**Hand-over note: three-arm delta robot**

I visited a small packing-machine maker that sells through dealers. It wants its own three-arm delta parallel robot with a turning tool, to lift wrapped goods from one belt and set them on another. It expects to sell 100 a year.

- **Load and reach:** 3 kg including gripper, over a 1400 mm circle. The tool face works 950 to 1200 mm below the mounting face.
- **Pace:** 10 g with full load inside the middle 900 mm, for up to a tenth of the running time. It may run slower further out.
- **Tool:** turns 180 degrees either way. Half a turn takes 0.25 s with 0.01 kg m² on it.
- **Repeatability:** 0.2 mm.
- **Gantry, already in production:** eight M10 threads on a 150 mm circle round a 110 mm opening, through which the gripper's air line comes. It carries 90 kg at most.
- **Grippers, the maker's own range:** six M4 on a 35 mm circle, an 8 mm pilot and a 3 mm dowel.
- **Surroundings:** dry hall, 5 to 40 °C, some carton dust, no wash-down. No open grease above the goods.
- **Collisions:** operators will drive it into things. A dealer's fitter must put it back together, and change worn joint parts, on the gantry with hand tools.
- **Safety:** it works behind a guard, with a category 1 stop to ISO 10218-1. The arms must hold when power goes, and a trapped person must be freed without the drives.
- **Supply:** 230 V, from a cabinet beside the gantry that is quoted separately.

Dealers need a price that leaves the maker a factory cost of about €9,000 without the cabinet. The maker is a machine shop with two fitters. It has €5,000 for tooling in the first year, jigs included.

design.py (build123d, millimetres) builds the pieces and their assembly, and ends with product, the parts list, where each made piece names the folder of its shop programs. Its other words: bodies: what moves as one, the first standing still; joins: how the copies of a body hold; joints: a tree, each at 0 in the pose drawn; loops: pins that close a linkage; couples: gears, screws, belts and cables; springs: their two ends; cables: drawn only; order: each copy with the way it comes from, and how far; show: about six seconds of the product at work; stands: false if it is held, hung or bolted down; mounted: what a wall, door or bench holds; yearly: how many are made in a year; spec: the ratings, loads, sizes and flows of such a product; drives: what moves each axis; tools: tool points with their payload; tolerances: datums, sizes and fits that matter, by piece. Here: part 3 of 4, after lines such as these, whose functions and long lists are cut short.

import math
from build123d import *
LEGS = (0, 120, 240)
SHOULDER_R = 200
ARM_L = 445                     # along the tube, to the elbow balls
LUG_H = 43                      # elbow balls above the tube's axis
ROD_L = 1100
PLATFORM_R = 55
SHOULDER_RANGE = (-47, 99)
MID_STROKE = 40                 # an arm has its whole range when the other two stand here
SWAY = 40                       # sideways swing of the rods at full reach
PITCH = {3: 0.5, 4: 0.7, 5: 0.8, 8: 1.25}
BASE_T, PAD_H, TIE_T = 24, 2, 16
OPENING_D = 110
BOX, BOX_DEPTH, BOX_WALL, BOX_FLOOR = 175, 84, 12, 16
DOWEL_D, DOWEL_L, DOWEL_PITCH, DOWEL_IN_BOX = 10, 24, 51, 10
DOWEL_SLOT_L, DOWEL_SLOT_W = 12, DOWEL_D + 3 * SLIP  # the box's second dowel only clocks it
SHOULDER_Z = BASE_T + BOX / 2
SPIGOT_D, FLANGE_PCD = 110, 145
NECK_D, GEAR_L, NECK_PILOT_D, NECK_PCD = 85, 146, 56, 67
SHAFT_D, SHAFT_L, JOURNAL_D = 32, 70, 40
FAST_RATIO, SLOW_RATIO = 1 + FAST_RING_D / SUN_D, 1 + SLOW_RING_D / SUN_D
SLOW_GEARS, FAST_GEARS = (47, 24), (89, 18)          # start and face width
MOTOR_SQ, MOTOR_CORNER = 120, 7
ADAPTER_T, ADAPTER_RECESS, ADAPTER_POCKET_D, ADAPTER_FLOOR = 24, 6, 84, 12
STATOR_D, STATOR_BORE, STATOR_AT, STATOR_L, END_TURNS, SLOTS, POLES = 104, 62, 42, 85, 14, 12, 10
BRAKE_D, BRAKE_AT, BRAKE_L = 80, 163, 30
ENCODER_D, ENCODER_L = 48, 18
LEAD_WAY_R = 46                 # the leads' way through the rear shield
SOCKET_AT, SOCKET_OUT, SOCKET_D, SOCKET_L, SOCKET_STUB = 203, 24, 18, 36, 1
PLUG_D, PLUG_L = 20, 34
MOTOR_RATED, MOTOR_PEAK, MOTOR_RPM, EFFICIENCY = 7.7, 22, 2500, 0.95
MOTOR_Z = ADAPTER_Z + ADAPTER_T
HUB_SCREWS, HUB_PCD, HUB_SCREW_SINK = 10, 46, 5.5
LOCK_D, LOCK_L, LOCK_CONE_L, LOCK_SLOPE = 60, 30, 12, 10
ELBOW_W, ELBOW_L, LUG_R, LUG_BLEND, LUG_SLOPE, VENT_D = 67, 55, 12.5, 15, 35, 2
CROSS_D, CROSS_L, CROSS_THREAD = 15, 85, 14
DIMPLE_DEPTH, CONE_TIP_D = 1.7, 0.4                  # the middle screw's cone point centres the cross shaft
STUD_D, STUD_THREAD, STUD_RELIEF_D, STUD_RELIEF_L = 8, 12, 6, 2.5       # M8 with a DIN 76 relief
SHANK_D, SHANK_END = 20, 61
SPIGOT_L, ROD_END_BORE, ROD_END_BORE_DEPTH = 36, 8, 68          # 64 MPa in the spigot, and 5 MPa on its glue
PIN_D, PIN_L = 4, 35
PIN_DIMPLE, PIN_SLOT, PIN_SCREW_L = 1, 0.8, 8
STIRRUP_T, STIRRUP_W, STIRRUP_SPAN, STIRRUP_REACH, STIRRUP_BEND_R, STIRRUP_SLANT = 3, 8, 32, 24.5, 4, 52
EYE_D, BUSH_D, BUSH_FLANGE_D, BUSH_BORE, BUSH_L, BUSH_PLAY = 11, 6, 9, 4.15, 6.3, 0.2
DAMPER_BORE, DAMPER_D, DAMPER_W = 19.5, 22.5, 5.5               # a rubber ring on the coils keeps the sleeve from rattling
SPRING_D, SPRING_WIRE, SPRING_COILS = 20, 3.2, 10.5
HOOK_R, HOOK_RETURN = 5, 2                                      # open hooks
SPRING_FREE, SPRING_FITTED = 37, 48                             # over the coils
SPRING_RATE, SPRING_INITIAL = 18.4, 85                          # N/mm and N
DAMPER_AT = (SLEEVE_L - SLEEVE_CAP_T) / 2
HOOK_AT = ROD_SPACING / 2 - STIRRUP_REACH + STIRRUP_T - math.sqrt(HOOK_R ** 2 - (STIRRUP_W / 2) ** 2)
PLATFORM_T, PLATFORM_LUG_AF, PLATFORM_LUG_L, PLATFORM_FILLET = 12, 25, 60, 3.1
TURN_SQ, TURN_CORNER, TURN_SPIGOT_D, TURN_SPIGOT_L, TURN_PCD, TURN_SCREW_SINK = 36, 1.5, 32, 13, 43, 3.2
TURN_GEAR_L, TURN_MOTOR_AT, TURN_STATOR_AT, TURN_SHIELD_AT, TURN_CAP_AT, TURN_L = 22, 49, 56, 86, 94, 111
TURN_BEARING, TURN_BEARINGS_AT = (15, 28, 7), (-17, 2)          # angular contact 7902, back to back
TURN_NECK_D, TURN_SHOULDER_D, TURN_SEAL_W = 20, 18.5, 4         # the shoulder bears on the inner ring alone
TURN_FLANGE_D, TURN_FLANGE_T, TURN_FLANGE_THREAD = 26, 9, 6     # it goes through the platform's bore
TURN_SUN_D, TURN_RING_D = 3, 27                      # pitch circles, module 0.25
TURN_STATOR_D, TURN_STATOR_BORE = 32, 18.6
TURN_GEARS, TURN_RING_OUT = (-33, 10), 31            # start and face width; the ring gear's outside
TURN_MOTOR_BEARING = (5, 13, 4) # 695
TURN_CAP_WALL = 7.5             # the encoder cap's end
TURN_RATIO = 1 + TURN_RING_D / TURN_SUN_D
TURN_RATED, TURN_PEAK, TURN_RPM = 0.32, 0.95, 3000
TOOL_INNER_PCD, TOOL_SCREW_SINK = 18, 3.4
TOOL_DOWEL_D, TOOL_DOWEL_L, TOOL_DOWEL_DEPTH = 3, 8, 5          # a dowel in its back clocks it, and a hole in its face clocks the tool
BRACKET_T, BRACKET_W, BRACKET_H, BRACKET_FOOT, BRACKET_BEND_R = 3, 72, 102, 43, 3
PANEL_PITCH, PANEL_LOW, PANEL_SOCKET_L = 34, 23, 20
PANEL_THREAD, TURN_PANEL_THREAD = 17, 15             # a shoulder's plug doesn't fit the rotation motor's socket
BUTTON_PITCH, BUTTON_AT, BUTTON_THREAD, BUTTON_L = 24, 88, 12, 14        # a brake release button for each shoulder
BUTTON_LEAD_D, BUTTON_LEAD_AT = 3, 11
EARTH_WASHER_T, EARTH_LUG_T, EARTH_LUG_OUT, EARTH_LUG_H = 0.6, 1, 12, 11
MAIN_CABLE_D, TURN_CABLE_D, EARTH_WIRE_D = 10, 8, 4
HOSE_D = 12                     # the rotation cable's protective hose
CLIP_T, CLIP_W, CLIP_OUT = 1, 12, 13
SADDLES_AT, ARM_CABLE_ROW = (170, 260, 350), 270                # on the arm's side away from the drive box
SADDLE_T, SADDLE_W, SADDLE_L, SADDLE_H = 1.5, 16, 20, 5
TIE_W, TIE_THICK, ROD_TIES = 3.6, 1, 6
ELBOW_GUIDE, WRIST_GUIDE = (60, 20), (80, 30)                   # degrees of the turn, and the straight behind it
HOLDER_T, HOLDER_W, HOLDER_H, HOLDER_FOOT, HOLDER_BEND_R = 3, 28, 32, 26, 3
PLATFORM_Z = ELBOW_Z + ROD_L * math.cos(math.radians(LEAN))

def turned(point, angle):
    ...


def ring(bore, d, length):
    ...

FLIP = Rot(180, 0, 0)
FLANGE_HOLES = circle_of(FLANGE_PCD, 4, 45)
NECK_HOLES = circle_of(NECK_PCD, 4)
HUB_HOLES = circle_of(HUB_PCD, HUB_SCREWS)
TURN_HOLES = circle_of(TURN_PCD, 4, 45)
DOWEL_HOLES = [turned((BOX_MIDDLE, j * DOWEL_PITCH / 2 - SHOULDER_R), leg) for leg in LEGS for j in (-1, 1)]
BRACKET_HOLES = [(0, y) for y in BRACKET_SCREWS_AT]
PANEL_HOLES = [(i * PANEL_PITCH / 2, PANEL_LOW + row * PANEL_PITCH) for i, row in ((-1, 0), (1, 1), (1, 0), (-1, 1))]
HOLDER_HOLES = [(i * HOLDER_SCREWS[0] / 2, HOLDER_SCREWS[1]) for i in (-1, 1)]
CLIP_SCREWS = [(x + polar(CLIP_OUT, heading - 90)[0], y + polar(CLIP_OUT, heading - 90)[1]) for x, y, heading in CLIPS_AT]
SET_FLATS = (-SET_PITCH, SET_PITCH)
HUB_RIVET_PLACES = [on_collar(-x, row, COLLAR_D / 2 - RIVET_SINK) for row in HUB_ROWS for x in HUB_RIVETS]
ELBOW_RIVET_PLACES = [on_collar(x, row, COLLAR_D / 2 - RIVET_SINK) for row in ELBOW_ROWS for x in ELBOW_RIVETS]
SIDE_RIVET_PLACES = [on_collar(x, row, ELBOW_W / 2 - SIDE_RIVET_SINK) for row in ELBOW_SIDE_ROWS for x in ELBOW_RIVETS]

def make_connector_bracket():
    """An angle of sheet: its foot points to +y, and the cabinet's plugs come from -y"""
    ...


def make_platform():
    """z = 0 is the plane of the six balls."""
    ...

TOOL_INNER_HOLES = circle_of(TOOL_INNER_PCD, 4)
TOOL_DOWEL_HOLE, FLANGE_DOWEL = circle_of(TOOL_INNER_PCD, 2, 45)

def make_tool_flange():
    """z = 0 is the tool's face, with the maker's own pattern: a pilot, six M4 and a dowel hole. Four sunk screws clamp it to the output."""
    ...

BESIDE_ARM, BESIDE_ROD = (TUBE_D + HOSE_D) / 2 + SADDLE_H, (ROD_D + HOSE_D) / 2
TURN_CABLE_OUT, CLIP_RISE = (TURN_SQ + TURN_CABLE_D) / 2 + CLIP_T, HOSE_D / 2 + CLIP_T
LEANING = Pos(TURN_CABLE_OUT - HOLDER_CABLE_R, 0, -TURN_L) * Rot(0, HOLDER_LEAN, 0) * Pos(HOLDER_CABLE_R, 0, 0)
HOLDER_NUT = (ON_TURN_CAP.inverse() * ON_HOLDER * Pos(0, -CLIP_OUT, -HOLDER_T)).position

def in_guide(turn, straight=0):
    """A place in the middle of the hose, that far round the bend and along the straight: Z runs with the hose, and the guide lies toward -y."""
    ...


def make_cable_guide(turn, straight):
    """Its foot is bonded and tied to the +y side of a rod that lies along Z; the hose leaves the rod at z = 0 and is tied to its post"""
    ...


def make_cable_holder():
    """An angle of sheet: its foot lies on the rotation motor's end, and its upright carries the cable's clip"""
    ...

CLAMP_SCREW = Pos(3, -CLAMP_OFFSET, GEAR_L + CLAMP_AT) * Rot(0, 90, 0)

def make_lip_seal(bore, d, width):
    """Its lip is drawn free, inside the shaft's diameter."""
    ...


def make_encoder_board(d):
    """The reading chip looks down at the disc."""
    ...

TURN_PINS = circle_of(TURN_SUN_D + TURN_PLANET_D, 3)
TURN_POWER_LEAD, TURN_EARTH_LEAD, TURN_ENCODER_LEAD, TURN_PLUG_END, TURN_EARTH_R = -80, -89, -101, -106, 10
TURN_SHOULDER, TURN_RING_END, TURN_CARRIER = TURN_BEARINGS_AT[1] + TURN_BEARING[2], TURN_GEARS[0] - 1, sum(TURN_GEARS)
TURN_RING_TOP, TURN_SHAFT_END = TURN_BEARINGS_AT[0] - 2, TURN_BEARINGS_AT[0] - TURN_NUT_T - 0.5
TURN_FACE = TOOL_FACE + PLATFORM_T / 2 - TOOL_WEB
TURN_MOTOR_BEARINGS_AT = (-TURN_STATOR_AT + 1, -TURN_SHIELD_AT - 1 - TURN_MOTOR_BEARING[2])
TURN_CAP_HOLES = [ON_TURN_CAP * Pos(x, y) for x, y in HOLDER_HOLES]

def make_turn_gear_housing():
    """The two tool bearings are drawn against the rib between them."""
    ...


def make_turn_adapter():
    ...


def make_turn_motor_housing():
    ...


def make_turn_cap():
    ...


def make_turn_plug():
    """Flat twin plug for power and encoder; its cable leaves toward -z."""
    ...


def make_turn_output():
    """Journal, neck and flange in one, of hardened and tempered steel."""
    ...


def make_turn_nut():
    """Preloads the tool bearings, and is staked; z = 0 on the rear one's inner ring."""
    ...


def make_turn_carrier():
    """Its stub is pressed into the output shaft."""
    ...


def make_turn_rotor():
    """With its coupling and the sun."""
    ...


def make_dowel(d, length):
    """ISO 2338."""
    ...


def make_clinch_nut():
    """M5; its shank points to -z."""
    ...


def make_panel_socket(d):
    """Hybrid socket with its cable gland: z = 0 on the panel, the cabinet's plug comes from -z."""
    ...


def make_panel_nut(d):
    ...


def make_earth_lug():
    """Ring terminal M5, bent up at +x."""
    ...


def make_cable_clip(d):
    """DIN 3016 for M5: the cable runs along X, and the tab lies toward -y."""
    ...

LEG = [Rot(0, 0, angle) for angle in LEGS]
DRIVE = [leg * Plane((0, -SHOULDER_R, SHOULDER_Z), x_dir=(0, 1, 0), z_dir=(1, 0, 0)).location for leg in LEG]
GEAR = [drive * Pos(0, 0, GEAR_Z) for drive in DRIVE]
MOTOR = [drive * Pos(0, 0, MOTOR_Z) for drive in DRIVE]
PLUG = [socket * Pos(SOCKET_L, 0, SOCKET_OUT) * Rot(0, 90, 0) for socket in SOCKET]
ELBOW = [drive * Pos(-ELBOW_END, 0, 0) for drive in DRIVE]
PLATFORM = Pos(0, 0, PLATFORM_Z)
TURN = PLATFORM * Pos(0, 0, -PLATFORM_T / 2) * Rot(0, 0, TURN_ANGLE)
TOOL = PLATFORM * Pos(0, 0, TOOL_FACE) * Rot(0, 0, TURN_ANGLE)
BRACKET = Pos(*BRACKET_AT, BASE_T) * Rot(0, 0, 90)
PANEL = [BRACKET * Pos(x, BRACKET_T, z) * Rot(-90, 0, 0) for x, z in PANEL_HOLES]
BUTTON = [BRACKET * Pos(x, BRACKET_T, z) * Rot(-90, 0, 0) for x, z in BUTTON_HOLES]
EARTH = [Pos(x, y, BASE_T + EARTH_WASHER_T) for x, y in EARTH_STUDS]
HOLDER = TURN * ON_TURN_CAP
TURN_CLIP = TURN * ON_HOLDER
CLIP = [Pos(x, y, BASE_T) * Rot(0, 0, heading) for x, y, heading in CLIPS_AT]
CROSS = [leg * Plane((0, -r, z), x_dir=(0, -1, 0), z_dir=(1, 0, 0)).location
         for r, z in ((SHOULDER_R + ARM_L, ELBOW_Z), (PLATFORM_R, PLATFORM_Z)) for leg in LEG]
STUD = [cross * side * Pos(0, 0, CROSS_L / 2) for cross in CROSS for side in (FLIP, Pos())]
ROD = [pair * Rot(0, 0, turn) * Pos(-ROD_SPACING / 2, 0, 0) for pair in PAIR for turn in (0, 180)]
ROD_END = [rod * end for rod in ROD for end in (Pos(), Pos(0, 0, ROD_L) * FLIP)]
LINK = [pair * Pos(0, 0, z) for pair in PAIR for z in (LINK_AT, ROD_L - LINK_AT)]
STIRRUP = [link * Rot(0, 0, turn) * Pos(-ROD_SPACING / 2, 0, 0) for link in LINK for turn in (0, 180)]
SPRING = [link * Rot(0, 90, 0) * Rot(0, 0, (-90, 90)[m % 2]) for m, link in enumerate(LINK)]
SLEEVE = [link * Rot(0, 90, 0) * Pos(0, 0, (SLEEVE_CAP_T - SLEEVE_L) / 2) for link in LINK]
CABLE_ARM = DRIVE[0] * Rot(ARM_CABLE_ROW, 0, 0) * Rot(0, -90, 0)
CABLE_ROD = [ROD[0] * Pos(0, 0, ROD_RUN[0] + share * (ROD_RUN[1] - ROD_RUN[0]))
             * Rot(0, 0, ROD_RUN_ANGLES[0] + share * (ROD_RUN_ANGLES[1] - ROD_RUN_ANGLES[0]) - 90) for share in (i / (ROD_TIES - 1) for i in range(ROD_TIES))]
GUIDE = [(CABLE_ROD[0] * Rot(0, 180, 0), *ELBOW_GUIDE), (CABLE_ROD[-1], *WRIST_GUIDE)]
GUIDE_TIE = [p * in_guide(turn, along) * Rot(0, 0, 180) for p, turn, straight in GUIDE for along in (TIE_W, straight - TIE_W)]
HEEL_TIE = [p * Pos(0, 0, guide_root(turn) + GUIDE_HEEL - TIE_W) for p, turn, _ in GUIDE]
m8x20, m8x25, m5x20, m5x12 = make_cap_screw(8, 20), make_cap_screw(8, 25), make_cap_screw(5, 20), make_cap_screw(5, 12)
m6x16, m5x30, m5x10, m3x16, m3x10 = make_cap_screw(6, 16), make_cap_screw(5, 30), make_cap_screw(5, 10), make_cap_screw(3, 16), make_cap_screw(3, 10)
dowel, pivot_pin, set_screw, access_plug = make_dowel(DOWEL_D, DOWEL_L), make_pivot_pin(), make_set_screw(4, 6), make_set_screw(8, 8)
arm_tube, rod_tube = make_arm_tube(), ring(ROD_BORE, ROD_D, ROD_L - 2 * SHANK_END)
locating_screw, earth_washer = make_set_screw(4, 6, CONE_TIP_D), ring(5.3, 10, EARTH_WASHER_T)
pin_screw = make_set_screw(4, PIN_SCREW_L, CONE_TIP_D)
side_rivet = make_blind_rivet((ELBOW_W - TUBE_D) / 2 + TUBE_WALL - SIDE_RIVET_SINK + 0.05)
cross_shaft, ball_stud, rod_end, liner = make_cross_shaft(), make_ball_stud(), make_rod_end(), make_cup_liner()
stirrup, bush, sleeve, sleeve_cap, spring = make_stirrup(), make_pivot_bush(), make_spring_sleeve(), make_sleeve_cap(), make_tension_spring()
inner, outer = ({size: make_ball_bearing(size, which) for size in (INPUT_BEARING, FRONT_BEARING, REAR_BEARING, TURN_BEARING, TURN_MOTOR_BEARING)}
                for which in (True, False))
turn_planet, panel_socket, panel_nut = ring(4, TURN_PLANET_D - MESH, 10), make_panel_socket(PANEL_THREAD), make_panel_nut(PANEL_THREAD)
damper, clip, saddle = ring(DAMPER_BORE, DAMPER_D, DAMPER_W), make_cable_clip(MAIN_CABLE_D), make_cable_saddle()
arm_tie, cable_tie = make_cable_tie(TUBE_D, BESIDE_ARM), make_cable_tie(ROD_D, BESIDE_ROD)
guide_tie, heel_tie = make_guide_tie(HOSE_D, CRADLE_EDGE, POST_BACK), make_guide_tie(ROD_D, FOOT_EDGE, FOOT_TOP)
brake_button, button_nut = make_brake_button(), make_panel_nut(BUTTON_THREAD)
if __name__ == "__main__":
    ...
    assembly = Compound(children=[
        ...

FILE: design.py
        *[p * q * side_rivet for p in ELBOW for q in SIDE_RIVET_PLACES],  # Side rivet
        *[p * cross_shaft for p in CROSS],  # Cross shaft
        *[p * Pos(LUG_R, 0, z) * Rot(0, 90, 0) * set_screw for p in CROSS for z in SET_FLATS],  # Set screw
        *[p * Pos((CROSS_D + CONE_TIP_D) / 2 - DIMPLE_DEPTH + 6, 0, 0) * Rot(0, 90, 0) * locating_screw for p in CROSS],  # Locating screw
        *[p * ball_stud for p in STUD],  # Ball stud
        *[p * Pos(0, 0, SHANK_END) * rod_tube for p in ROD],  # Forearm tube
        *[p * rod_end for p in ROD_END],  # Rod end
        *[p * Rot(0, 90, 0) * liner for p in ROD_END],  # Cup liner
        *[p * Pos(0, PIN_L / 2, 0) * Rot(90, 0, 0) * pivot_pin for p in STIRRUP],  # Pivot pin
        *[p * Pos(PIN_DIMPLE - (PIN_D + CONE_TIP_D) / 2 - PIN_SCREW_L, 0, 0) * Rot(0, -90, 0) * pin_screw for p in STIRRUP],  # Pin screw
        *[p * stirrup for p in STIRRUP],  # Stirrup
        *[p * Rot(side, 0, 0) * Pos(0, 0, SHANK_D / 2 + BUSH_PLAY) * bush for p in STIRRUP for side in (90, -90)],  # Pivot bush
        *[p * spring for p in SPRING],  # Tension spring
        *[p * sleeve for p in SLEEVE],  # Spring sleeve
        *[p * Pos(0, 0, DAMPER_AT - DAMPER_W / 2) * damper for p in SLEEVE],  # Damping ring
        *[p * sleeve_cap for p in SLEEVE],  # Sleeve cap
        PLATFORM * make_platform(),  # Platform-1
        TURN * make_turn_gear_housing(),  # Rotation gear housing-1
        TURN * Pos(0, 0, TURN_RING_END) * ring(TURN_RING_D, TURN_RING_OUT, TURN_RING_TOP - TURN_RING_END),  # Rotation ring gear-1
        TURN * make_turn_adapter(),  # Rotation adapter-1
        TURN * make_turn_motor_housing(),  # Rotation motor housing-1
        TURN * make_turn_cap(),  # Rotation encoder cap-1
        TURN * make_turn_plug(),  # Rotation plug-1
        TURN * make_turn_output(),  # Rotation output shaft-1
        TURN * make_turn_carrier(),  # Rotation carrier-1
        *[TURN * Pos(0, 0, z) * inner[TURN_BEARING] for z in TURN_BEARINGS_AT],  # Tool bearing inner ring
        *[TURN * Pos(0, 0, z) * outer[TURN_BEARING] for z in TURN_BEARINGS_AT],  # Tool bearing outer ring
        TURN * Pos(0, 0, TURN_BEARINGS_AT[0]) * make_turn_nut(),  # Tool bearing nut-1
        TURN * Pos(0, 0, TURN_SPIGOT_L) * FLIP * make_lip_seal(TURN_NECK_D, TURN_BEARING[1], TURN_SEAL_W),  # Tool seal-1
        *[TURN * Pos(x, y, TURN_GEARS[0]) * turn_planet for x, y in TURN_PINS],  # Rotation planet
        TURN * make_turn_rotor(),  # Rotation rotor-1
        TURN * Pos(0, 0, 1 - TURN_SHIELD_AT) * ring(TURN_STATOR_BORE, TURN_STATOR_D, TURN_SHIELD_AT - TURN_STATOR_AT - 2),  # Rotation stator-1
        *[TURN * Pos(0, 0, z) * inner[TURN_MOTOR_BEARING] for z in TURN_MOTOR_BEARINGS_AT],  # Rotor bearing inner ring
        *[TURN * Pos(0, 0, z) * outer[TURN_MOTOR_BEARING] for z in TURN_MOTOR_BEARINGS_AT],  # Rotor bearing outer ring
        TURN * Pos(0, 0, -96.5) * ring(TURN_MOTOR_BEARING[0], 20, 1.5),  # Rotation encoder disc-1
        TURN * Pos(0, 0, -100) * FLIP * make_encoder_board(30),  # Rotation encoder board-1
        *[TURN * Pos(x, y, PLATFORM_T - TURN_SCREW_SINK) * m3x16 for x, y in TURN_HOLES],  # Rotation screw
        TOOL * make_tool_flange(),  # Tool flange-1
        *[TOOL * Pos(x, y, -TOOL_SCREW_SINK) * m3x10 for x, y in TOOL_INNER_HOLES],  # Flange screw
        TURN * Pos(*FLANGE_DOWEL, TURN_FACE - TOOL_DOWEL_L / 2) * make_dowel(TOOL_DOWEL_D, TOOL_DOWEL_L),  # Flange dowel-1
        BRACKET * make_connector_bracket(),  # Connector bracket-1
        *[BRACKET * Pos(x, y, BRACKET_T) * m5x12 for x, y in BRACKET_HOLES],  # Bracket screw
        *[p * panel_socket for p in PANEL[:3]],  # Base socket
        *[p * Pos(0, 0, -BRACKET_T) * panel_nut for p in PANEL[:3]],  # Socket nut
        PANEL[3] * make_panel_socket(TURN_PANEL_THREAD),  # Rotation socket-1
        PANEL[3] * Pos(0, 0, -BRACKET_T) * make_panel_nut(TURN_PANEL_THREAD),  # Rotation socket nut-1
        *[p * brake_button for p in BUTTON],  # Brake button
        *[p * FLIP * button_nut for p in BUTTON],  # Button nut
        *[p * Pos(0, 0, -EARTH_WASHER_T) * earth_washer for p in EARTH],  # Earth washer
        EARTH[0] * make_earth_lug(),  # Earth lug-1
        *[p * m5x10 for p in (EARTH[0] * Pos(0, 0, EARTH_LUG_T), EARTH[1])],  # Earth stud
        *[p * clip for p in CLIP],  # Cable clip
        *[Pos(x, y, BASE_T + 2 * CLIP_T) * m5x10 for x, y in CLIP_SCREWS],  # Clip screw
        *[CABLE_ARM * Pos(0, 0, z) * saddle for z in SADDLES_AT],  # Cable saddle
        *[CABLE_ARM * Pos(0, 0, z) * arm_tie for z in SADDLES_AT],  # Saddle tie
        *[p * cable_tie for p in CABLE_ROD],  # Cable tie
        GUIDE[0][0] * make_cable_guide(*ELBOW_GUIDE),  # Elbow cable guide-1
        GUIDE[1][0] * make_cable_guide(*WRIST_GUIDE),  # Wrist cable guide-1
        *[p * guide_tie for p in GUIDE_TIE],  # Guide tie
        *[p * heel_tie for p in HEEL_TIE],  # Heel tie
        HOLDER * make_cable_holder(),  # Cable holder-1
        *[HOLDER * Pos(x, y, HOLDER_T) * m3x10 for x, y in HOLDER_HOLES],  # Holder screw
        HOLDER * Pos(HOLDER_NUT) * Rot(90, 0, 0) * make_clinch_nut(),  # Holder nut-1
        TURN_CLIP * make_cable_clip(HOSE_D),  # Platform clip-1
        TURN_CLIP * Pos(0, -CLIP_OUT, 2 * CLIP_T) * m5x10,  # Platform clip screw-1
    ])


# ---------------------------------------------------------------- product
def at(place, x=0, y=0, z=0):
    return [round(v, 4) for v in (place * Pos(x, y, z)).position]


def way(place, x=0, y=0, z=0):
    return [round(v, 6) for v in ((place * Pos(x, y, z)).position - place.position).normalized()]


def of(index, count, *names):
    """The copies of these pieces in one leg, rod or link that has count of each."""
    return [f"{name}-{index * count + i + 1}" for name in names for i in range(count)]


def made(folder, material, finish):
    return {"folder": folder, "material": material, "finish": finish}


def bought(name, material, finish, grams, **more):
    return {"bought": name, "material": material, "finish": finish, "grams": grams, **more}


def thread(d, pitch, start, end, male=False):
    return {"male": male, "d": d, "pitch": pitch, "from": list(start), "to": list(end)}


def shoulder_angles(x, y, z):
    """The three shoulder angles that put the platform at (x, y) and z above its drawn place."""
    angles = []
    for leg in LEGS:
        across, inward = turned((x, y), -leg)
        out, up = PLATFORM_R - inward - SHOULDER_R, PLATFORM_Z + z - SHOULDER_Z
        arm, span = math.hypot(ARM_L, LUG_H), math.hypot(out, up)
        opening = math.acos((arm ** 2 + span ** 2 + across ** 2 - ROD_L ** 2) / (2 * arm * span))
        angles.append(round(math.degrees(math.atan2(up, out) - opening - math.atan2(LUG_H, ARM_L)), 1))
    return angles


def move(x, y, z, turn, seconds):
    return {"move": {**{f"shoulder {k + 1}": a for k, a in enumerate(shoulder_angles(x, y, z))}, "tool rotation": turn}, "seconds": seconds}


ALU, HARD_ALU, SHEET_ALU = "aluminium 6061-T6", "aluminium 7075-T6", "aluminium 5052-H32"
STAINLESS, GUIDE_PLASTIC = "stainless steel 304", "ASA"
ACETAL = "acetal (POM)"         # liners and bushes are of the bearing grade with PTFE, which runs dry at up to 35 MPa
ANODISED, CASE_PAINT, TUBE_LACQUER, CABLE_GREY = "#a8a89e anodised aluminium", "#9c9c92 paint", "#c8c8bc paint", "#77776f rubber"
ENCODER = "17-bit multiturn absolute encoder HIPERFACE DSL"
SERVO = f"AC servo motor 120 mm, 2 kW 7.7 N m 2500 rpm 220 V, with brake 24 V 9 N m and {ENCODER}"
GEARBOX = "planetary gearbox size 115, two stages 20:1, 3 arcmin, 310 N m nominal and 500 N m accelerating, tapered roller bearings 32008"
GEAR_MOTOR = f"AC servo gear motor 36 mm, 100 W 0.32 N m 3000 rpm 220 V, planetary gearbox 10:1 with flange output on angular contact bearings 7902, {ENCODER}"
LOCK = f"double-cone locking assembly {SHAFT_D} x {LOCK_D} x {LOCK_L} for ten M5, 570 N m"

PIECES = {
    "Base plate": made("base_plate", ALU, ANODISED),
    "Tie plate": made("tie_plate", ALU, ANODISED),
    "Drive box": made("drive_box", ALU, ANODISED),
    "Motor adapter": made("motor_adapter", ALU, ANODISED),
    "Shoulder hub": made("shoulder_hub", ALU, ANODISED),
    "Thrust flange": made("thrust_flange", HARD_ALU, ANODISED),
    "Elbow": made("elbow", ALU, ANODISED),
    "Cross shaft": {**made("cross_shaft", HARD_ALU, ANODISED),
                    "threads": [thread(8, PITCH[8], (0, 0, s * CROSS_L / 2), (0, 0, s * (CROSS_L / 2 - CROSS_THREAD))) for s in (-1, 1)]},
    "Ball stud": {**made("ball_stud", "stainless steel 420", "stainless steel"),
                  "threads": [thread(8, PITCH[8], (0, 0, -STUD_RELIEF_L), (0, 0, -STUD_THREAD), male=True)]},
    "Rod end": made("rod_end", HARD_ALU, ANODISED),
    "Cup liner": made("cup_liner", ACETAL, "#d8d8d0 plastic"),
    "Stirrup": made("stirrup", STAINLESS, "stainless steel"),
    "Pivot bush": made("pivot_bush", ACETAL, "#96968c plastic"),
    "Spring sleeve": made("spring_sleeve", ALU, ANODISED),
    "Sleeve cap": made("sleeve_cap", ALU, ANODISED),
    "Platform": made("platform", ALU, ANODISED),
    "Tool flange": made("tool_flange", HARD_ALU, ANODISED),
    "Connector bracket": made("connector_bracket", STAINLESS, "stainless steel"),
    "Cable holder": made("cable_holder", SHEET_ALU, ANODISED),
    "Elbow cable guide": made("elbow_cable_guide", GUIDE_PLASTIC, "#c8c8bc plastic"),
    "Wrist cable guide": made("wrist_cable_guide", GUIDE_PLASTIC, "#c8c8bc plastic"),

    "Gearbox housing": bought(GEARBOX, "steel", CASE_PAINT, 2600),
    "Gearbox ring gear": bought(GEARBOX, "steel", CASE_PAINT, 600),
    "Gearbox neck": bought(GEARBOX, "aluminium", CASE_PAINT, 410,
                           threads=[thread(5, PITCH[5], (x, y, GEAR_L), (x, y, GEAR_L - 10)) for x, y in NECK_HOLES]),
    "Gearbox output shaft": bought(GEARBOX, "steel", "steel", 1300),
    "Shaft key": bought(GEARBOX, "steel", "steel", 19),
    "Output bearing cone": bought(GEARBOX, "steel", "steel", 190),
    "Output bearing cup": bought(GEARBOX, "steel", "steel", 90),
    "Output bearing nut": bought(GEARBOX, "steel", "steel", 44),
    "Output seal": bought(GEARBOX, "rubber FKM", "dark grey rubber", 12),
    "Slow planet": bought(GEARBOX, "steel", "blackened steel", 165),
    "Middle carrier": bought(GEARBOX, "steel", "steel", 400),
    "Fast planet": bought(GEARBOX, "steel", "blackened steel", 47),
    "Input clamp hub": bought(GEARBOX, "steel", "steel", 380, threads=[thread(6, 1, at(CLAMP_SCREW, z=-4), at(CLAMP_SCREW, z=-18))]),
    "Clamp screw": bought(GEARBOX, "steel", "blackened steel", 6, threads=[thread(6, 1, (0, 0, 0), (0, 0, -16), male=True)]),
    "Input bearing inner ring": bought(GEARBOX, "steel", "steel", 28),
    "Input bearing outer ring": bought(GEARBOX, "steel", "steel", 47),
    "Input seal": bought(GEARBOX, "rubber FKM", "dark grey rubber", 10),

    "Motor housing": bought(SERVO, "aluminium", CASE_PAINT, 2300),
    "Motor cover": bought(SERVO, "aluminium", CASE_PAINT, 140),
    "Motor socket": bought(SERVO, "zinc", "nickel", 70, threads=[thread(PANEL_THREAD, 1, (SOCKET_L, 0, SOCKET_OUT), (SOCKET_L - 10, 0, SOCKET_OUT), male=True)]),
    "Motor stator": bought(SERVO, "steel", "steel", 2500),
    "Motor winding": bought(SERVO, "copper", "copper", 1100),
    "Motor rotor": bought(SERVO, "steel", "steel", 2100),
    "Motor seal": bought(SERVO, "rubber FKM", "dark grey rubber", 7),
    "Front bearing inner ring": bought(SERVO, "steel", "steel", 45),
    "Front bearing outer ring": bought(SERVO, "steel", "steel", 83),
    "Rear bearing inner ring": bought(SERVO, "steel", "steel", 36),
    "Rear bearing outer ring": bought(SERVO, "steel", "steel", 70),
    "Rear shield": bought(SERVO, "aluminium", "aluminium", 170),
    "Brake": bought(SERVO, "steel", "blackened steel", 780),
    "Brake disc": bought(SERVO, "steel", "steel", 70),
    "Encoder": bought(SERVO, "plastic", "black plastic", 20),
    "Encoder disc": bought(SERVO, "glass", "chrome", 5),
    "Encoder board": bought(SERVO, "FR4", "green plastic", 7),

    "Rotation gear housing": bought(GEAR_MOTOR, "steel", CASE_PAINT, 135, threads=[thread(3, PITCH[3], (x, y, 0), (x, y, -9)) for x, y in TURN_HOLES]),
    "Rotation ring gear": bought(GEAR_MOTOR, "steel", "steel", 22),
    "Rotation adapter": bought(GEAR_MOTOR, "aluminium", CASE_PAINT, 55),
    "Rotation motor housing": bought(GEAR_MOTOR, "aluminium", CASE_PAINT, 75),
    "Rotation encoder cap": bought(GEAR_MOTOR, "aluminium", CASE_PAINT, 40,
                                   threads=[thread(3, PITCH[3], at(p), at(p, z=-TURN_CAP_WALL)) for p in TURN_CAP_HOLES]),
    "Rotation plug": bought(GEAR_MOTOR, "plastic", CASE_PAINT, 8),
    "Rotation output shaft": bought(GEAR_MOTOR, "steel", "steel", 100,
                                    threads=[thread(3, PITCH[3], (x, y, TURN_FACE), (x, y, TURN_FACE - TURN_FLANGE_THREAD)) for x, y in TOOL_INNER_HOLES]),
    "Rotation carrier": bought(GEAR_MOTOR, "steel", "steel", 16),
    "Tool bearing inner ring": bought(GEAR_MOTOR, "steel", "steel", 6),
    "Tool bearing outer ring": bought(GEAR_MOTOR, "steel", "steel", 10),
    "Tool bearing nut": bought(GEAR_MOTOR, "steel", "blackened steel", 4),
    "Tool seal": bought(GEAR_MOTOR, "rubber FKM", "dark grey rubber", 2),
    "Rotation planet": bought(GEAR_MOTOR, "steel", "blackened steel", 8),
    "Rotation rotor": bought(GEAR_MOTOR, "steel", "steel", 90),
    "Rotation stator": bought(GEAR_MOTOR, "steel", "copper", 110),
    "Rotor bearing inner ring": bought(GEAR_MOTOR, "steel", "steel", 1),
    "Rotor bearing outer ring": bought(GEAR_MOTOR, "steel", "steel", 2),
    "Rotation encoder disc": bought(GEAR_MOTOR, "glass", "chrome", 1),
    "Rotation encoder board": bought(GEAR_MOTOR, "FR4", "green plastic", 3),

    "Arm tube": bought("carbon fibre tube 64 x 60 x 393, with clocking holes", "carbon fibre", TUBE_LACQUER, 236),
    "Forearm tube": bought("carbon fibre tube 18 x 14 x 978", "carbon fibre", TUBE_LACQUER, 152),
    "Locking rings": bought(LOCK, "steel", "steel", 140),
    "Front locking cone": bought(LOCK, "steel", "steel", 116),
    "Rear locking cone": bought(LOCK, "steel", "steel", 120, threads=[thread(5, PITCH[5], (x, y, LOCK_CONE_L), (x, y, 0)) for x, y in HUB_HOLES]),
    "Tension spring": bought(f"extension spring {SPRING_WIRE} x {SPRING_D}, {SPRING_COILS} coils {SPRING_FREE} long, {SPRING_RATE} N/mm, "
                             f"initial tension {SPRING_INITIAL} N, hook ends", "stainless spring steel 301", "stainless steel", 40),
    "Rivet": bought("blind rivet ISO 15983 4 x 8", STAINLESS, "stainless steel", 1, set=True),
    "Side rivet": bought("blind rivet ISO 15983 4 x 8, set shorter", STAINLESS, "stainless steel", 1, set=True),
    "Motor plug": bought("M17 hybrid plug 630 V 26 A, keyed, with cable gland", "zinc", "nickel", 45, threads=[thread(PANEL_THREAD, 1, (0, 0, -8), (0, 0, 0))]),
    "Base socket": bought("M17 hybrid panel socket 630 V 26 A, keyed, with cable gland", "zinc", "nickel", 45,
                          threads=[thread(PANEL_THREAD, 1, (0, 0, 0), (0, 0, -18), male=True)]),
    "Socket nut": bought("lock nut M17 x 1", "brass", "nickel", 5, threads=[thread(PANEL_THREAD, 1, (0, 0, 0), (0, 0, -4))]),
    "Rotation socket": bought("M15 hybrid panel socket 630 V 14 A, keyed, with cable gland", "zinc", "nickel", 35,
                              threads=[thread(TURN_PANEL_THREAD, 1, (0, 0, 0), (0, 0, -18), male=True)]),
    "Rotation socket nut": bought("lock nut M15 x 1", "brass", "nickel", 4, threads=[thread(TURN_PANEL_THREAD, 1, (0, 0, 0), (0, 0, -4))]),
    "Brake button": bought("push button M12, momentary, normally open, 24 V DC 2 A, IP65, with two-core lead", STAINLESS, "stainless steel", 10,
                           threads=[thread(BUTTON_THREAD, 1, (0, 0, -BRACKET_T), (0, 0, BUTTON_L / 2), male=True)]),
    "Button nut": bought("lock nut M12 x 1", "brass", "nickel", 3, threads=[thread(BUTTON_THREAD, 1, (0, 0, 0), (0, 0, -4))]),
    "Earth lug": bought("ring terminal M5 for 4 mm2, angled", "copper", "nickel", 2),
    "Earth washer": bought("serrated lock washer DIN 6798 A 5.3", STAINLESS, "stainless steel", 0.3),
    "Cable clip": bought("cable clip DIN 3016 10 x 12, cushioned", STAINLESS, "stainless steel", 5),
    "Platform clip": bought("cable clip DIN 3016 12 x 12, cushioned", STAINLESS, "stainless steel", 6),
    "Cable saddle": bought("bond-on cable tie saddle for 12 mm hose, curved base 16 x 20", "PA6", "#c8c8bc plastic", 1.8),
    "Saddle tie": bought("cable tie 3.6 x 290", "PA6", "#c8c8bc plastic", 1, flexible=True),
    "Cable tie": bought("cable tie 3.6 x 140", "PA6", "#c8c8bc plastic", 0.5, flexible=True),
    "Guide tie": bought("cable tie 3.6 x 100", "PA6", "#c8c8bc plastic", 0.3, flexible=True),
    "Heel tie": bought("cable tie 3.6 x 120", "PA6", "#c8c8bc plastic", 0.3, flexible=True),
    "Damping ring": bought(f"rubber tube {DAMPER_BORE} x {DAMPER_D}, cut {DAMPER_W} long", "rubber EPDM", "dark grey rubber", 0.65),
    # Screws and ball studs go in with medium thread lock; the earth studs have their serrated washers instead,
    # and the hub screws, class 12.9, are oiled and drawn crosswise in three rounds. The flange screws are class 12.9 too.
    # Torques in N m: M8 20, hub screws 9, ball stud 8, other M5 5, flange screws 2, other M3 1.2, set screws 1.5,
    # pin screws only 0.3, because the pin bridges the rod end's bore there.
    "Dowel": {"bought": "ISO2338 10x24"},
    "Pivot pin": bought("pin 4 h6 x 35, hardened and ground, with a dimple at its middle and a slot in one end", "steel", "steel", 3.4),
    "Flange dowel": {"bought": "ISO2338 3x8"},
    "Base screw": {"bought": "ISO4762 M8x20", "finish": "zinc steel"},
    "Tie screw": {"bought": "ISO4762 M8x20", "finish": "zinc steel"},
    "Gearbox screw": {"bought": "ISO4762 M8x25", "finish": "zinc steel"},
    "Motor screw": {"bought": "ISO4762 M8x25", "finish": "zinc steel"},
    "Adapter screw": {"bought": "ISO4762 M5x20", "finish": "zinc steel"},
    "Bracket screw": {"bought": "ISO4762 M5x12", "finish": "zinc steel"},
    "Earth stud": {"bought": "ISO4762 M5x10", "finish": "zinc steel"},
    "Clip screw": {"bought": "ISO4762 M5x10", "finish": "zinc steel"},
    "Hub screw": {"bought": "ISO4762 M5x30", "finish": "blackened steel"},
    "Platform clip screw": {"bought": "ISO4762 M5x10", "finish": "zinc steel"},
    "Holder nut": {"bought": "CLINCH M5"},
    "Holder screw": {"bought": "ISO4762 M3x10", "finish": "zinc steel"},
    "Rotation screw": {"bought": "ISO4762 M3x16", "finish": "zinc steel"},
    "Flange screw": {"bought": "ISO4762 M3x10", "finish": "zinc steel"},
    "Access plug": {"bought": "ISO4026 M8x8", "finish": "zinc steel"},
    "Set screw": {"bought": "ISO4026 M4x6", "finish": "zinc steel"},
    "Pin screw": bought("set screw with cone point ISO 4027 M4 x 8", "steel", "zinc steel", 0.6, threads=[thread(4, PITCH[4], (0, 0, 0), (0, 0, -6.2), male=True)]),
    "Locating screw": bought("set screw with cone point ISO 4027 M4 x 6", "steel", "zinc steel", 0.4, threads=[thread(4, PITCH[4], (0, 0, 0), (0, 0, -4.2), male=True)]),
}

RIVETS = len(HUB_RIVET_PLACES + ELBOW_RIVET_PLACES)
SADDLES, SADDLE_TIES = of(0, len(SADDLES_AT), "Cable saddle"), of(0, len(SADDLES_AT), "Saddle tie")
GUIDES, GUIDE_TIES = of(0, 1, "Elbow cable guide", "Wrist cable guide"), of(0, len(GUIDE_TIE), "Guide tie")
TIES = of(0, ROD_TIES, "Cable tie") + of(0, len(HEEL_TIE), "Heel tie")
STRAIN_RELIEF = of(0, 1, "Cable holder", "Holder nut", "Platform clip", "Platform clip screw") + of(0, 2, "Holder screw")
TURN_CASE = (of(0, 1, "Rotation gear housing", "Rotation ring gear", "Rotation adapter", "Rotation motor housing", "Rotation encoder cap", "Rotation plug",
                "Rotation stator", "Rotation encoder board", "Tool seal") + of(0, 2, "Tool bearing outer ring", "Rotor bearing outer ring"))
TURN_OUTPUT = of(0, 1, "Rotation output shaft", "Rotation carrier", "Tool bearing nut") + of(0, 2, "Tool bearing inner ring") + of(0, 3, "Rotation planet")
TURN_ROTOR = of(0, 1, "Rotation rotor", "Rotation encoder disc") + of(0, 2, "Rotor bearing inner ring")
# What one ball allows; on the robot the spring links also keep each rod from spinning about its length
BALL_RANGE = {"tilt": [-SWAY, SWAY], "lean": [-SWAY, SWAY], "turn": [-100, 100]}

bodies = {"frame": ["Base plate-1"],
          "platform": ["Platform-1", *TURN_CASE, *of(0, 4, "Rotation screw"), *of(1, 3, "Cross shaft", "Locating screw"), *of(1, 6, "Set screw", "Ball stud"),
                       *STRAIN_RELIEF],
          "tool": [*TURN_OUTPUT, "Tool flange-1", "Flange dowel-1", *of(0, 4, "Flange screw")],
          "rotation rotor": TURN_ROTOR}
joins, joints, loops, couples, springs, drives = [], [], [], [], [], []
frame_steps, drive_steps, arm_steps, platform_steps, rod_steps = [], [], [], [], []


def put(copies, direction, travel):
    return {"put": copies, "from": direction, "travel": travel}


def cross_shaft_steps(i):
    """A cross shaft into its lug, its set screws, and a ball stud into each end."""
    return [put(of(i, 1, "Cross shaft"), way(CROSS[i], z=1), CROSS_L), put(of(i, 1, "Locating screw"), way(CROSS[i], x=1), 10),
            put(of(i, 2, "Set screw"), way(CROSS[i], x=1), 10),
            *[put(of(2 * i + j, 1, "Ball stud"), way(STUD[2 * i + j], z=1), 15) for j in (0, 1)]]

for k, (drive, gear) in enumerate(zip(DRIVE, GEAR)):
    n, to_motor, to_hub, outward = k + 1, way(drive, z=1), way(drive, z=-1), way(drive, x=-1)
    gear_case = of(k, 1, "Gearbox housing", "Gearbox ring gear", "Gearbox neck", "Output seal", "Input bearing outer ring", "Input seal") + of(k, 2, "Output bearing cup")
    gear_output = of(k, 1, "Gearbox output shaft", "Shaft key", "Output bearing nut") + of(k, 2, "Output bearing cone") + of(k, 3, "Slow planet")
    gear_middle = of(k, 1, "Middle carrier") + of(k, 3, "Fast planet")
    gear_input = of(k, 1, "Input clamp hub", "Clamp screw", "Input bearing inner ring")
    motor_case = of(k, 1, "Motor housing", "Motor cover", "Motor socket", "Motor stator", "Motor winding", "Motor seal", "Front bearing outer ring",
                    "Rear bearing outer ring", "Rear shield", "Brake", "Encoder", "Encoder board")
    motor_rotor = of(k, 1, "Motor rotor", "Front bearing inner ring", "Rear bearing inner ring", "Brake disc", "Encoder disc")
    rivets = of(k, RIVETS, "Rivet") + of(k, 4, "Side rivet")
    rivet_places = [drive * p for p in HUB_RIVET_PLACES] + [ELBOW[k] * p for p in ELBOW_RIVET_PLACES + SIDE_RIVET_PLACES]
    lock = of(k, 1, "Locking rings", "Front locking cone", "Rear locking cone")

    bodies[f"arm {n}"] = (of(k, 1, "Shoulder hub", "Thrust flange", "Arm tube", "Elbow", "Cross shaft", "Locating screw") + lock + gear_output + rivets
                          + of(k, HUB_SCREWS, "Hub screw") + of(k, 2, "Set screw", "Ball stud"))
    bodies[f"middle carrier {n}"] = gear_middle
    bodies[f"rotor {n}"] = motor_rotor + gear_input
    joins += [[f"Input clamp hub-{n}", f"Motor rotor-{n}", "clamp"],
              # The slit rings slide in loose; the hub screws draw the cones together, which press them on the shaft and into the hub all round
              [f"Locking rings-{n}", f"Gearbox output shaft-{n}", "press"], [f"Locking rings-{n}", f"Shoulder hub-{n}", "press"],
              [f"Arm tube-{n}", f"Shoulder hub-{n}", "glue"], [f"Arm tube-{n}", f"Elbow-{n}", "glue"],
              *[[dowel_copy, "Base plate-1", "press"] for dowel_copy in of(k, 2, "Dowel")]]
    # What an arm may do depends on where the other two stand; the controller holds the platform within its workspace
    joints += [{"name": f"shoulder {n}", "type": "hinge", "on": "frame", "moves": f"arm {n}", "at": at(drive), "axis": to_hub, "range": list(SHOULDER_RANGE),
                "after": {f"shoulder {other}": MID_STROKE for other in (1, 2, 3) if other != n}},
               {"name": f"middle carrier {n}", "type": "hinge", "on": "frame", "moves": f"middle carrier {n}", "at": at(gear, z=FAST_GEARS[0]), "axis": to_hub},
               {"name": f"rotor {n}", "type": "hinge", "on": "frame", "moves": f"rotor {n}", "at": at(MOTOR[k]), "axis": to_hub}]
    couples += [{"follows": f"middle carrier {n}", "drive": f"shoulder {n}", "ratio": SLOW_RATIO, "between": [f"Middle carrier-{n}", f"Gearbox output shaft-{n}"], "unit": True},
                {"follows": f"rotor {n}", "drive": f"middle carrier {n}", "ratio": FAST_RATIO, "between": [f"Input clamp hub-{n}", f"Middle carrier-{n}"], "unit": True}]
    gain = SLOW_RATIO * FAST_RATIO
    drives.append({"joint": f"shoulder {n}", "by": [f"Motor stator-{n}", f"Motor rotor-{n}"], "rated": round(MOTOR_RATED * gain * EFFICIENCY),
                   "peak": round(MOTOR_PEAK * gain * EFFICIENCY), "speed": MOTOR_RPM * 6 / gain, "brake": True})

    frame_steps += [{"group": f"drive box {n}", "steps": [{"put": [f"Drive box-{n}"]}, put(gear_case + gear_output + gear_middle + gear_input, to_motor, 170),
                                                          put(of(k, 4, "Gearbox screw"), to_motor, 90)]},
                    put([f"@drive box {n}"], [0, 0, 1], 30), put(of(k, 4, "Base screw"), [0, 0, -1], 40)]
    drive_steps += [put([f"Motor adapter-{n}"], to_motor, 30), put(of(k, 4, "Adapter screw"), to_motor, 40), put(motor_case + motor_rotor, to_motor, 70),
                    *[{"put": [screw], "path": [[30 * v for v in to_motor], [40 * v for v in way(MOTOR[k], x, y)]]}
                      for screw, (x, y) in zip(of(k, 4, "Motor screw"), FLANGE_HOLES)],
                    put([f"Access plug-{n}"], way(drive, x=1), 12), put([f"Motor plug-{n}"], to_hub, 12)]
    rows = {}
    for copy, place in zip(rivets, rivet_places):
        rows.setdefault(tuple(way(place, z=1)), []).append(copy)
    # The arm is bonded in a jig with a mandrel in the hub's bore and one in the elbow's, which it holds parallel within 0.05 over
    # the balls' spacing, and apart and in line within 0.05; rivets in the clocking holes set the arm, and the rest follow after the cure
    arm_steps += [{"group": f"upper arm {n}", "steps": [{"put": [f"Shoulder hub-{n}"]}, put([f"Arm tube-{n}"], outward, 70), put([f"Elbow-{n}"], outward, 50),
                                                        *[put(copies, list(direction), 12) for direction, copies in rows.items()], *cross_shaft_steps(k)]},
                  put([f"@upper arm {n}"], to_hub, 80),
                  {"group": f"arm clamp {n}", "steps": [{"put": lock}, put([f"Thrust flange-{n}"], to_hub, 10), put(of(k, HUB_SCREWS, "Hub screw"), to_hub, 40)]},
                  put([f"@arm clamp {n}"], to_hub, 45)]
    platform_steps += cross_shaft_steps(k + 3)

    # The forearm: two rods, and a spring link near each end
    for j, side in enumerate("ab"):
        i, rod = 2 * k + j, f"rod {n}{side}"
        pins = [f"Pivot pin-{4 * k + 2 * end + j + 1}" for end in (0, 1)]
        pin_screws = [f"Pin screw-{4 * k + 2 * end + j + 1}" for end in (0, 1)]
        bodies[rod] = of(i, 1, "Forearm tube") + of(i, 2, "Rod end", "Cup liner") + pins + pin_screws
        joints.append({"name": f"elbow {n}{side}", "type": "ball", "on": f"arm {n}", "moves": rod, "at": at(ROD[i]), "axis": to_motor, "range": BALL_RANGE})
        if i == 0:
            joints.append({"name": "wrist 1a", "type": "ball", "on": rod, "moves": "platform", "at": at(ROD[i], z=ROD_L), "axis": to_motor, "range": BALL_RANGE})
        else:
            loops.append({"type": "ball", "between": [rod, "platform"], "at": at(ROD[i], z=ROD_L)})
        # The rod ends are bonded in a jig that holds the length to 0.1 and turns both cups the same way
        steps = [{"put": of(i, 1, "Forearm tube")}]
        for end, (rod_end_copy, liner_copy) in enumerate(zip(of(i, 2, "Rod end"), of(i, 2, "Cup liner"))):
            e = 4 * k + 2 * end + j
            stirrup_copy, bushes = f"Stirrup-{e + 1}", of(e, 2, "Pivot bush")
            joins += [[rod_end_copy, f"Forearm tube-{i + 1}", "glue"], [liner_copy, rod_end_copy, "snap"],
                      *[[bush_copy, stirrup_copy, "press"] for bush_copy in bushes]]
            # Each rod gets its stirrups on the bench; on the gantry a fitter changes them by hand, for spares with their bushes in
            steps += [put([rod_end_copy], way(ROD_END[2 * i + end], z=-1), SPIGOT_L + 10), put([liner_copy], way(ROD[i], x=1), 20),
                      {"group": f"stirrup {e + 1}", "steps": [{"put": [stirrup_copy]}, *[put([copy], way(STIRRUP[e], y=y), 5) for copy, y in zip(bushes, (1, -1))]]},
                      put([f"@stirrup {e + 1}"], way(ROD[i], x=1), 25), put([pins[end]], way(STIRRUP[e], y=1), 40),
                      put([pin_screws[end]], way(STIRRUP[e], x=-1), 12)]
        rod_steps += [{"group": rod, "steps": steps}, put([f"@{rod}"], way(ROD[i], x=-1), 30)]
    for end in (0, 1):
        m, link = 2 * k + end, f"{('elbow', 'wrist')[end]} link {n}"
        normal = way(LINK[m], y=1)
        # The stirrups hang in the spring's hooks; its pull keeps the link straight, so it moves as one
        bodies[link] = of(m, 1, "Tension spring", "Spring sleeve", "Damping ring", "Sleeve cap") + of(m, 2, "Stirrup") + of(m, 4, "Pivot bush")
        # The damping ring is squeezed between the coils and the groove of the sleeve
        joins += [[f"Sleeve cap-{m + 1}", f"Spring sleeve-{m + 1}", "press"],
                  *[[f"Damping ring-{m + 1}", copy, "press"] for copy in of(m, 1, "Tension spring", "Spring sleeve")]]
        springs.append({"copy": f"Tension spring-{m + 1}", "from": [link, at(LINK[m], x=-HOOK_AT - HOOK_R)], "to": [link, at(LINK[m], x=HOOK_AT + HOOK_R)]})
        joints.append({"name": link, "type": "hinge", "on": f"rod {n}a", "moves": link, "at": at(STIRRUP[2 * m]), "axis": normal, "range": [-SWAY, SWAY]})
        loops += [{"between": [link, f"rod {n}b"], "at": at(STIRRUP[2 * m + 1], y=eye * (STIRRUP_SPAN / 2 - STIRRUP_T)), "axis": normal} for eye in (-1, 1)]
        # The sleeve slides back to free one hook, which goes over its stirrup; a spring puller draws the other out and over the second
        rod_steps += [{"group": link, "steps": [{"put": [f"Spring sleeve-{m + 1}"]}, put([f"Damping ring-{m + 1}"], to_hub, 40),
                                                put([f"Tension spring-{m + 1}"], to_hub, 80), put([f"Sleeve cap-{m + 1}"], to_hub, 20)]},
                      put([f"@{link}"], way(SPRING[m], y=-1), 30)]

bodies["arm 1"] += SADDLES + SADDLE_TIES
bodies["rod 1a"] += GUIDES + GUIDE_TIES + TIES
joins += [*[[copy, "Arm tube-1", "glue"] for copy in SADDLES], *[[copy, "Arm tube-1", "tie"] for copy in SADDLE_TIES],
          *[[copy, "Forearm tube-1", "glue"] for copy in GUIDES], *[[copy, "Forearm tube-1", "tie"] for copy in TIES],
          *[[copy, GUIDES[i // 2], "tie"] for i, copy in enumerate(GUIDE_TIES)],
          ["Holder nut-1", "Cable holder-1", "press"], ["Flange dowel-1", "Tool flange-1", "press"]]
joints += [{"name": "tool rotation", "type": "hinge", "on": "platform", "moves": "tool", "at": at(TURN), "axis": [0, 0, 1], "range": [-180, 180]},
           {"name": "rotation rotor", "type": "hinge", "on": "platform", "moves": "rotation rotor", "at": at(TURN, z=-TURN_STATOR_AT), "axis": [0, 0, 1]}]
couples.append({"follows": "rotation rotor", "drive": "tool rotation", "ratio": TURN_RATIO, "between": ["Rotation rotor-1", "Rotation carrier-1"], "unit": True})
drives.append({"joint": "tool rotation", "by": ["Rotation stator-1", "Rotation rotor-1"], "rated": round(TURN_RATED * TURN_RATIO * EFFICIENCY, 1),
               "peak": round(TURN_PEAK * TURN_RATIO * EFFICIENCY, 1), "speed": TURN_RPM * 6 / TURN_RATIO, "brake": False})

order = [{"put": ["Base plate-1"]}, put(of(0, 6, "Dowel"), [0, 0, 1], 20),
         {"group": "connectors", "steps": [{"put": ["Connector bracket-1"]}, put(of(0, 3, "Base socket") + ["Rotation socket-1"], [-1, 0, 0], 25),
                                           put(of(0, 3, "Socket nut") + ["Rotation socket nut-1"], [1, 0, 0], 20),
                                           put(of(0, 3, "Brake button"), [1, 0, 0], 20), put(of(0, 3, "Button nut"), [-1, 0, 0], 20)]},
         put(["@connectors"], [0, 0, 1], 20), put(of(0, 2, "Bracket screw"), [0, 0, 1], 20),
         put(of(0, 2, "Earth washer"), [0, 0, 1], 20), put(["Earth lug-1"], [0, 0, 1], 20), put(of(0, 2, "Earth stud"), [0, 0, 1], 20),
         put(of(0, len(CLIP), "Cable clip"), [0, 0, 1], 20), put(of(0, len(CLIP), "Clip screw"), [0, 0, 1], 20),
         *frame_steps, put(["Tie plate-1"], [0, 0, 1], 20), put(of(0, 12, "Tie screw"), [0, 0, 1], 30), *drive_steps, *arm_steps, *rod_steps[:2],
         {"group": "platform", "steps": [{"put": ["Platform-1"]}, *platform_steps, put(TURN_CASE + TURN_OUTPUT + TURN_ROTOR, [0, 0, -1], 50),
                                         put(of(0, 4, "Rotation screw"), [0, 0, 1], 25),
                                         {"group": "tool flange", "steps": [{"put": ["Tool flange-1"]}, put(["Flange dowel-1"], [0, 0, -1], 10)]},
                                         put(["@tool flange"], [0, 0, 1], 15), put(of(0, 4, "Flange screw"), [0, 0, 1], 20),
                                         {"group": "cable holder", "steps": [{"put": ["Cable holder-1"]}, put(["Holder nut-1"], way(HOLDER, y=-1), 5)]},
                                         put(["@cable holder"], [0, 0, -1], 10), put(of(0, 2, "Holder screw"), [0, 0, -1], 15),
                                         put(["Platform clip-1"], way(TURN_CLIP, z=1), 10), put(["Platform clip screw-1"], way(TURN_CLIP, z=1), 15)]},
         put(["@platform"], [1, 0, 0], 20), *rod_steps[2:], put(SADDLES, way(CABLE_ARM, y=1), 10),
         *[put([copy], way(place, y=1), 10) for copy, (place, *_) in zip(GUIDES, GUIDE)], {"put": SADDLE_TIES + GUIDE_TIES + TIES, "in_place": "tied"}]


HERE, LEAD_X = Pos(), MOTOR_SQ / 2 - SOCKET_STUB


def cable(d, *through, finish=CABLE_GREY):
    """through: (body, place, point, direction), both in that place's coordinates."""
    return {"d": d, "finish": finish, "through": [[body, at(place, *point), way(place, *direction)] for body, place, point, direction in through]}


def to_socket(index):
    return "frame", PANEL[index], (0, 0, PANEL_SOCKET_L), (0, 0, -1)


def from_motor(k):
    """Out of the motor's plug, and back along the motor toward the frame."""
    return [("frame", PLUG[k], (0, 0, PLUG_L - 8), (0, 0, 1)), ("frame", DRIVE[k], (MOTOR_SQ / 2 + SOCKET_OUT, 0, MOTOR_Z + 40), (0, 0, -1))]


def down_to_plate(k):
    return "frame", LEG[k], (185, -105, 70), (-1, 0.15, -0.75)


def in_clip(index):
    return [("frame", CLIP[index], (x, 0, MAIN_CABLE_D / 2 + CLIP_T), (1, 0, 0)) for x in (-CLIP_W / 2, CLIP_W / 2)]


def through_guide(index, sense):
    """sense is 1 if the hose runs from the rod to the post's end, and -1 the other way."""
    place, turn, straight = GUIDE[index]
    return [("rod 1a", place * in_guide(*spot), (0, 0, 0), (0, 0, sense)) for spot in ((turn / 2, 0), (turn, 0), (turn, straight))[::sense]]


def button_lead(k, side):
    """Down from a brake button into the side of its base socket; those to the lower row pass outside the upper one."""
    past = [("frame", PANEL[k], (side * 12, -PANEL_PITCH, BUTTON_LEAD_AT), (0, 1, 0))] if PANEL_HOLES[k][1] == PANEL_LOW else []
    return cable(BUTTON_LEAD_D, ("frame", BUTTON[k], (0, BUTTON_THREAD / 2, BUTTON_LEAD_AT), (0, 1, 0)), *past,
                 ("frame", PANEL[k] * Rot(0, 0, side * 45), (0, -(PANEL_THREAD + 1) / 2, BUTTON_LEAD_AT), (0, 1, 0)))


# The way of the rotation cable in its hose, from the arm's first saddle to the platform's clip
IN_HOSE = [*[("arm 1", CABLE_ARM, (0, BESIDE_ARM, z + end), (0, 0, 1)) for z in SADDLES_AT for end in (-SADDLE_L / 2, SADDLE_L / 2)],
           # The elbow's loop, out beside the cup
           ("arm 1", ELBOW[0], (31, -1, -73), (-0.65, 0.1, -0.75)), ("rod 1a", ROD[0], (-99, 11, 18), (-0.3, 0.05, 0.95)),
           *through_guide(0, -1), *[("rod 1a", p, (0, BESIDE_ROD, 0), (0, 0, 1)) for p in CABLE_ROD], *through_guide(1, 1),
           # The wrist's loop, in the free room between the three forearms
           ("rod 1a", ROD[0], (72, 184, 827), (0, 1, 0.4)), ("rod 1a", ROD[0], (54, 231, 896), (-0.25, -0.1, 1)),
           *[("platform", TURN * LEANING, (0, 0, z), (0, 0, 1)) for z in (-CLIP_W, 0)]]

# Supply, all from the cabinet, which is left out; its four cables plug into the base sockets from the side, between the two plates:
# - 3 x 230 V mains through isolator, 20 A breaker, residual-current device type B, filter and contactor to four servo drives, 325 V DC link;
# - 24 V 3 A with a 4 A fuse, buffered for 1 s, for the brakes (0.8 A each), switched by the brake outputs of drives 1 to 3;
# - 10 V 0.25 A, current-limited, from each drive for its encoder. HIPERFACE DSL carries this supply, the position and the winding's
#   thermistor on one screened pair; gears in the encoder count 4096 turns, so it needs no battery.
# Shoulder motors 1 to 3: drive 1 to 3, which limits them to 7.5 A, and 22 A for 3 s (146 and 418 N m at the arm); M17 base socket 1 to 3;
#   screened hybrid cable 4 x 1.5 + (2 x 0.75) + (2 x 0.25) mm2 with phases and earth, the brake pair and the encoder pair. A drive gives
#   no torque until it has read its own motor's serial number from the encoder, so two swapped cables are refused.
# Rotation motor: drive 4, 0.9 A rated and 2.7 A peak; the M15 socket; screened robot cable 4 x 0.75 + (2 x 0.14) mm2 with phases, earth
#   and the encoder pair, rated for torsion and for a moving radius of 40. From the socket's gland it bows 370 long past the shoulder.
#   From there to the clip before the motor's plug it lies in a polyurethane hose 12 x 9, which takes all chafing and makes it five times
#   as stiff. The hose is tied to arm 1 every 90 and to rod 1a every 120, and a guide at each end of that run turns it into a loop:
#   300 long at the elbow, 370 at the wrist. All over the working space, and at 10 g in any direction, the elbow's loop keeps a radius
#   of 55 and 6 of room to the nearest link, and the wrist's 40 and 10. The gripper and its air line are the user's: the line comes
#   through the plates' openings and is tied along the hose.
# Earth: each motor, and with the fourth the platform, by its own cable; the frame by the cabinet's own 4 mm2 lead on the second stud in
#   the base plate, and by 4 mm2 from base socket 1 on the first. The studs' seats are left bare.
# Stop, category 1 (SS1): the stop button and the guard switches feed the cabinet's two-channel safety relay. Its instant contacts make the
#   controller brake along the planned path with the drives' peak torque, which takes 0.1 s at most and ends inside the working space.
#   Its delayed contacts take the torque off all four drives and the 24 V off the brake outputs 0.3 s later, so the brakes close on arms
#   that stand still. If the mains fail, the same ramp runs on the DC link; a drive that trips shorts its winding and closes its brake.
# Brake release: a key switch in the cabinet, which holds the drives' torque off, puts 24 V on a spare contact of base sockets 1 to 3.
#   It comes from a battery that is kept charged, feeds nothing else, and gives the three brakes' 2.4 A for ten minutes without the mains.
#   Brake button 1 to 3 passes it to that shoulder's brake for as long as it is held; a diode keeps it out of the drive's brake output.
# The robot works behind a guard, and has no fan: the motors cool through housing and frame.
cables = [
    cable(MAIN_CABLE_D, *from_motor(0), ("frame", HERE, (190, -108, 135), (-1, 0.2, 0.2)), ("frame", HERE, (88, -70, 142), (-1, 0.15, -0.1)),
          ("frame", HERE, (40, -68, 90), (0, -0.15, -1)), to_socket(0)),
    cable(MAIN_CABLE_D, *from_motor(1), down_to_plate(1), *in_clip(0), ("frame", HERE, (44, -14, 72), (0, -1, 0.4)), to_socket(1)),
    cable(MAIN_CABLE_D, *from_motor(2), down_to_plate(2), *in_clip(1), *in_clip(2), to_socket(2)),
    cable(TURN_CABLE_D, ("frame", PANEL[3], (0, 0, PANEL_SOCKET_L), (0, 0, 1)),
          # The shoulder's bow, past the thrust flange
          ("frame", HERE, (-8, -105, 86), (-0.85, -0.5, 0.1)), ("arm 1", DRIVE[0], (-23, -6, -63), (-1, 0.1, 0.05)),
          *IN_HOSE, ("platform", TURN, (TURN_CABLE_OUT, 0, -TURN_L), (0, 0, 1))),
    cable(HOSE_D, *IN_HOSE),
    *[button_lead(k, side) for k, side in enumerate((-1, -1, 1))],
    cable(EARTH_WIRE_D, ("frame", PANEL[0], (-9, 0, 9), (-1, 0, 0)), ("frame", HERE, (78, -108, 51), (-1, 0, 0.2)),
          ("frame", EARTH[0], (EARTH_LUG_OUT, 0, EARTH_LUG_H), (0, 0, -1)), finish="green and yellow rubber"),
    # Inside the motors: from the socket to the winding, the brake and the encoder, and to the rotation motor's case
    *[cable(4, ("frame", p, (LEAD_X, -1.5, SOCKET_AT), (-1, 0, 0)), ("frame", p, (LEAD_WAY_R, -1.5, SOCKET_AT - LEAD_X + LEAD_WAY_R), (0, 0, -1)),
            ("frame", p, (LEAD_WAY_R, -1.5, STATOR_AT + STATOR_L + END_TURNS), (0, 0, -1)), finish="orange rubber") for p in MOTOR],
    *[cable(2.5, ("frame", p, (LEAD_X, 3.5, SOCKET_AT), (-1, 0, 0)), ("frame", p, (44, 3.5, SOCKET_AT), (-1, 0, 0)),
            ("frame", p, (34, 3.5, BRAKE_AT + BRAKE_L), (0, 0, -1)), finish="red rubber") for p in MOTOR],
    *[cable(2.5, ("frame", p, (LEAD_X, 0, SOCKET_AT + 4.5), (-1, 0, 0)), ("frame", p, (ENCODER_D / 2, 0, SOCKET_AT + 4.5), (-1, 0, 0)),
            finish="blue rubber") for p in MOTOR],
    *[cable(1.5, ("platform", TURN, (TURN_SQ / 2, 0, z), (-1, 0, 0)), ("platform", TURN, (r, 0, z), (-1, 0, 0)), finish=finish)
      for z, r, finish in ((TURN_POWER_LEAD, TURN_STATOR_D / 2, "orange rubber"), (TURN_ENCODER_LEAD, 15, "blue rubber"),
                           (TURN_EARTH_LEAD, TURN_EARTH_R, "green and yellow rubber"))],
]


def fit(*point, position=0.05, size="H7"):
    return {"at": list(point), "size": size, "position": position}


def face(*point, place=0.02):
    return {"at": list(point), "place": place}


def toleranced(datums, *features):
    return {"general": "ISO 2768-mK", "datums": [list(point) for point in datums], "features": list(features)}


# The spheres: a stud's ball is ground to h6, with its centre within 0.02 of its place over the collar's seat; a liner's hollow is turned to H9.
# The ball spacing is a cross shaft and two studs: it holds within 0.06, so a forearm's two ends differ by 0.12 at most
tolerances = {
    "Base plate": toleranced([(0, OPENING_D / 2 + 5, BASE_T), (0, OPENING_D / 2, BASE_T / 2)], *[fit(x, y, BASE_T - 5, position=0.1) for x, y in DOWEL_HOLES]),
    "Drive box": toleranced([(0, -BOX / 2, BOX_FLOOR), (BOX / 2 - 5, BOX / 2 - 5, 0)], fit(0, 0, BOX_FLOOR / 2), fit(-DOWEL_PITCH / 2, 5 - BOX / 2, BOX_DEPTH / 2),
                            *[face(DOWEL_PITCH / 2, 5 - BOX / 2, (BOX_DEPTH + side * DOWEL_SLOT_W) / 2) for side in (-1, 1)]),
    "Motor adapter": toleranced([(MOTOR_SQ / 2 - 5, 0, 0), (0, NECK_PILOT_D / 2, ADAPTER_FLOOR / 2)],
                                fit(0, 0, ADAPTER_FLOOR / 2), fit(0, SPIGOT_D / 2, ADAPTER_T - ADAPTER_RECESS / 2)),
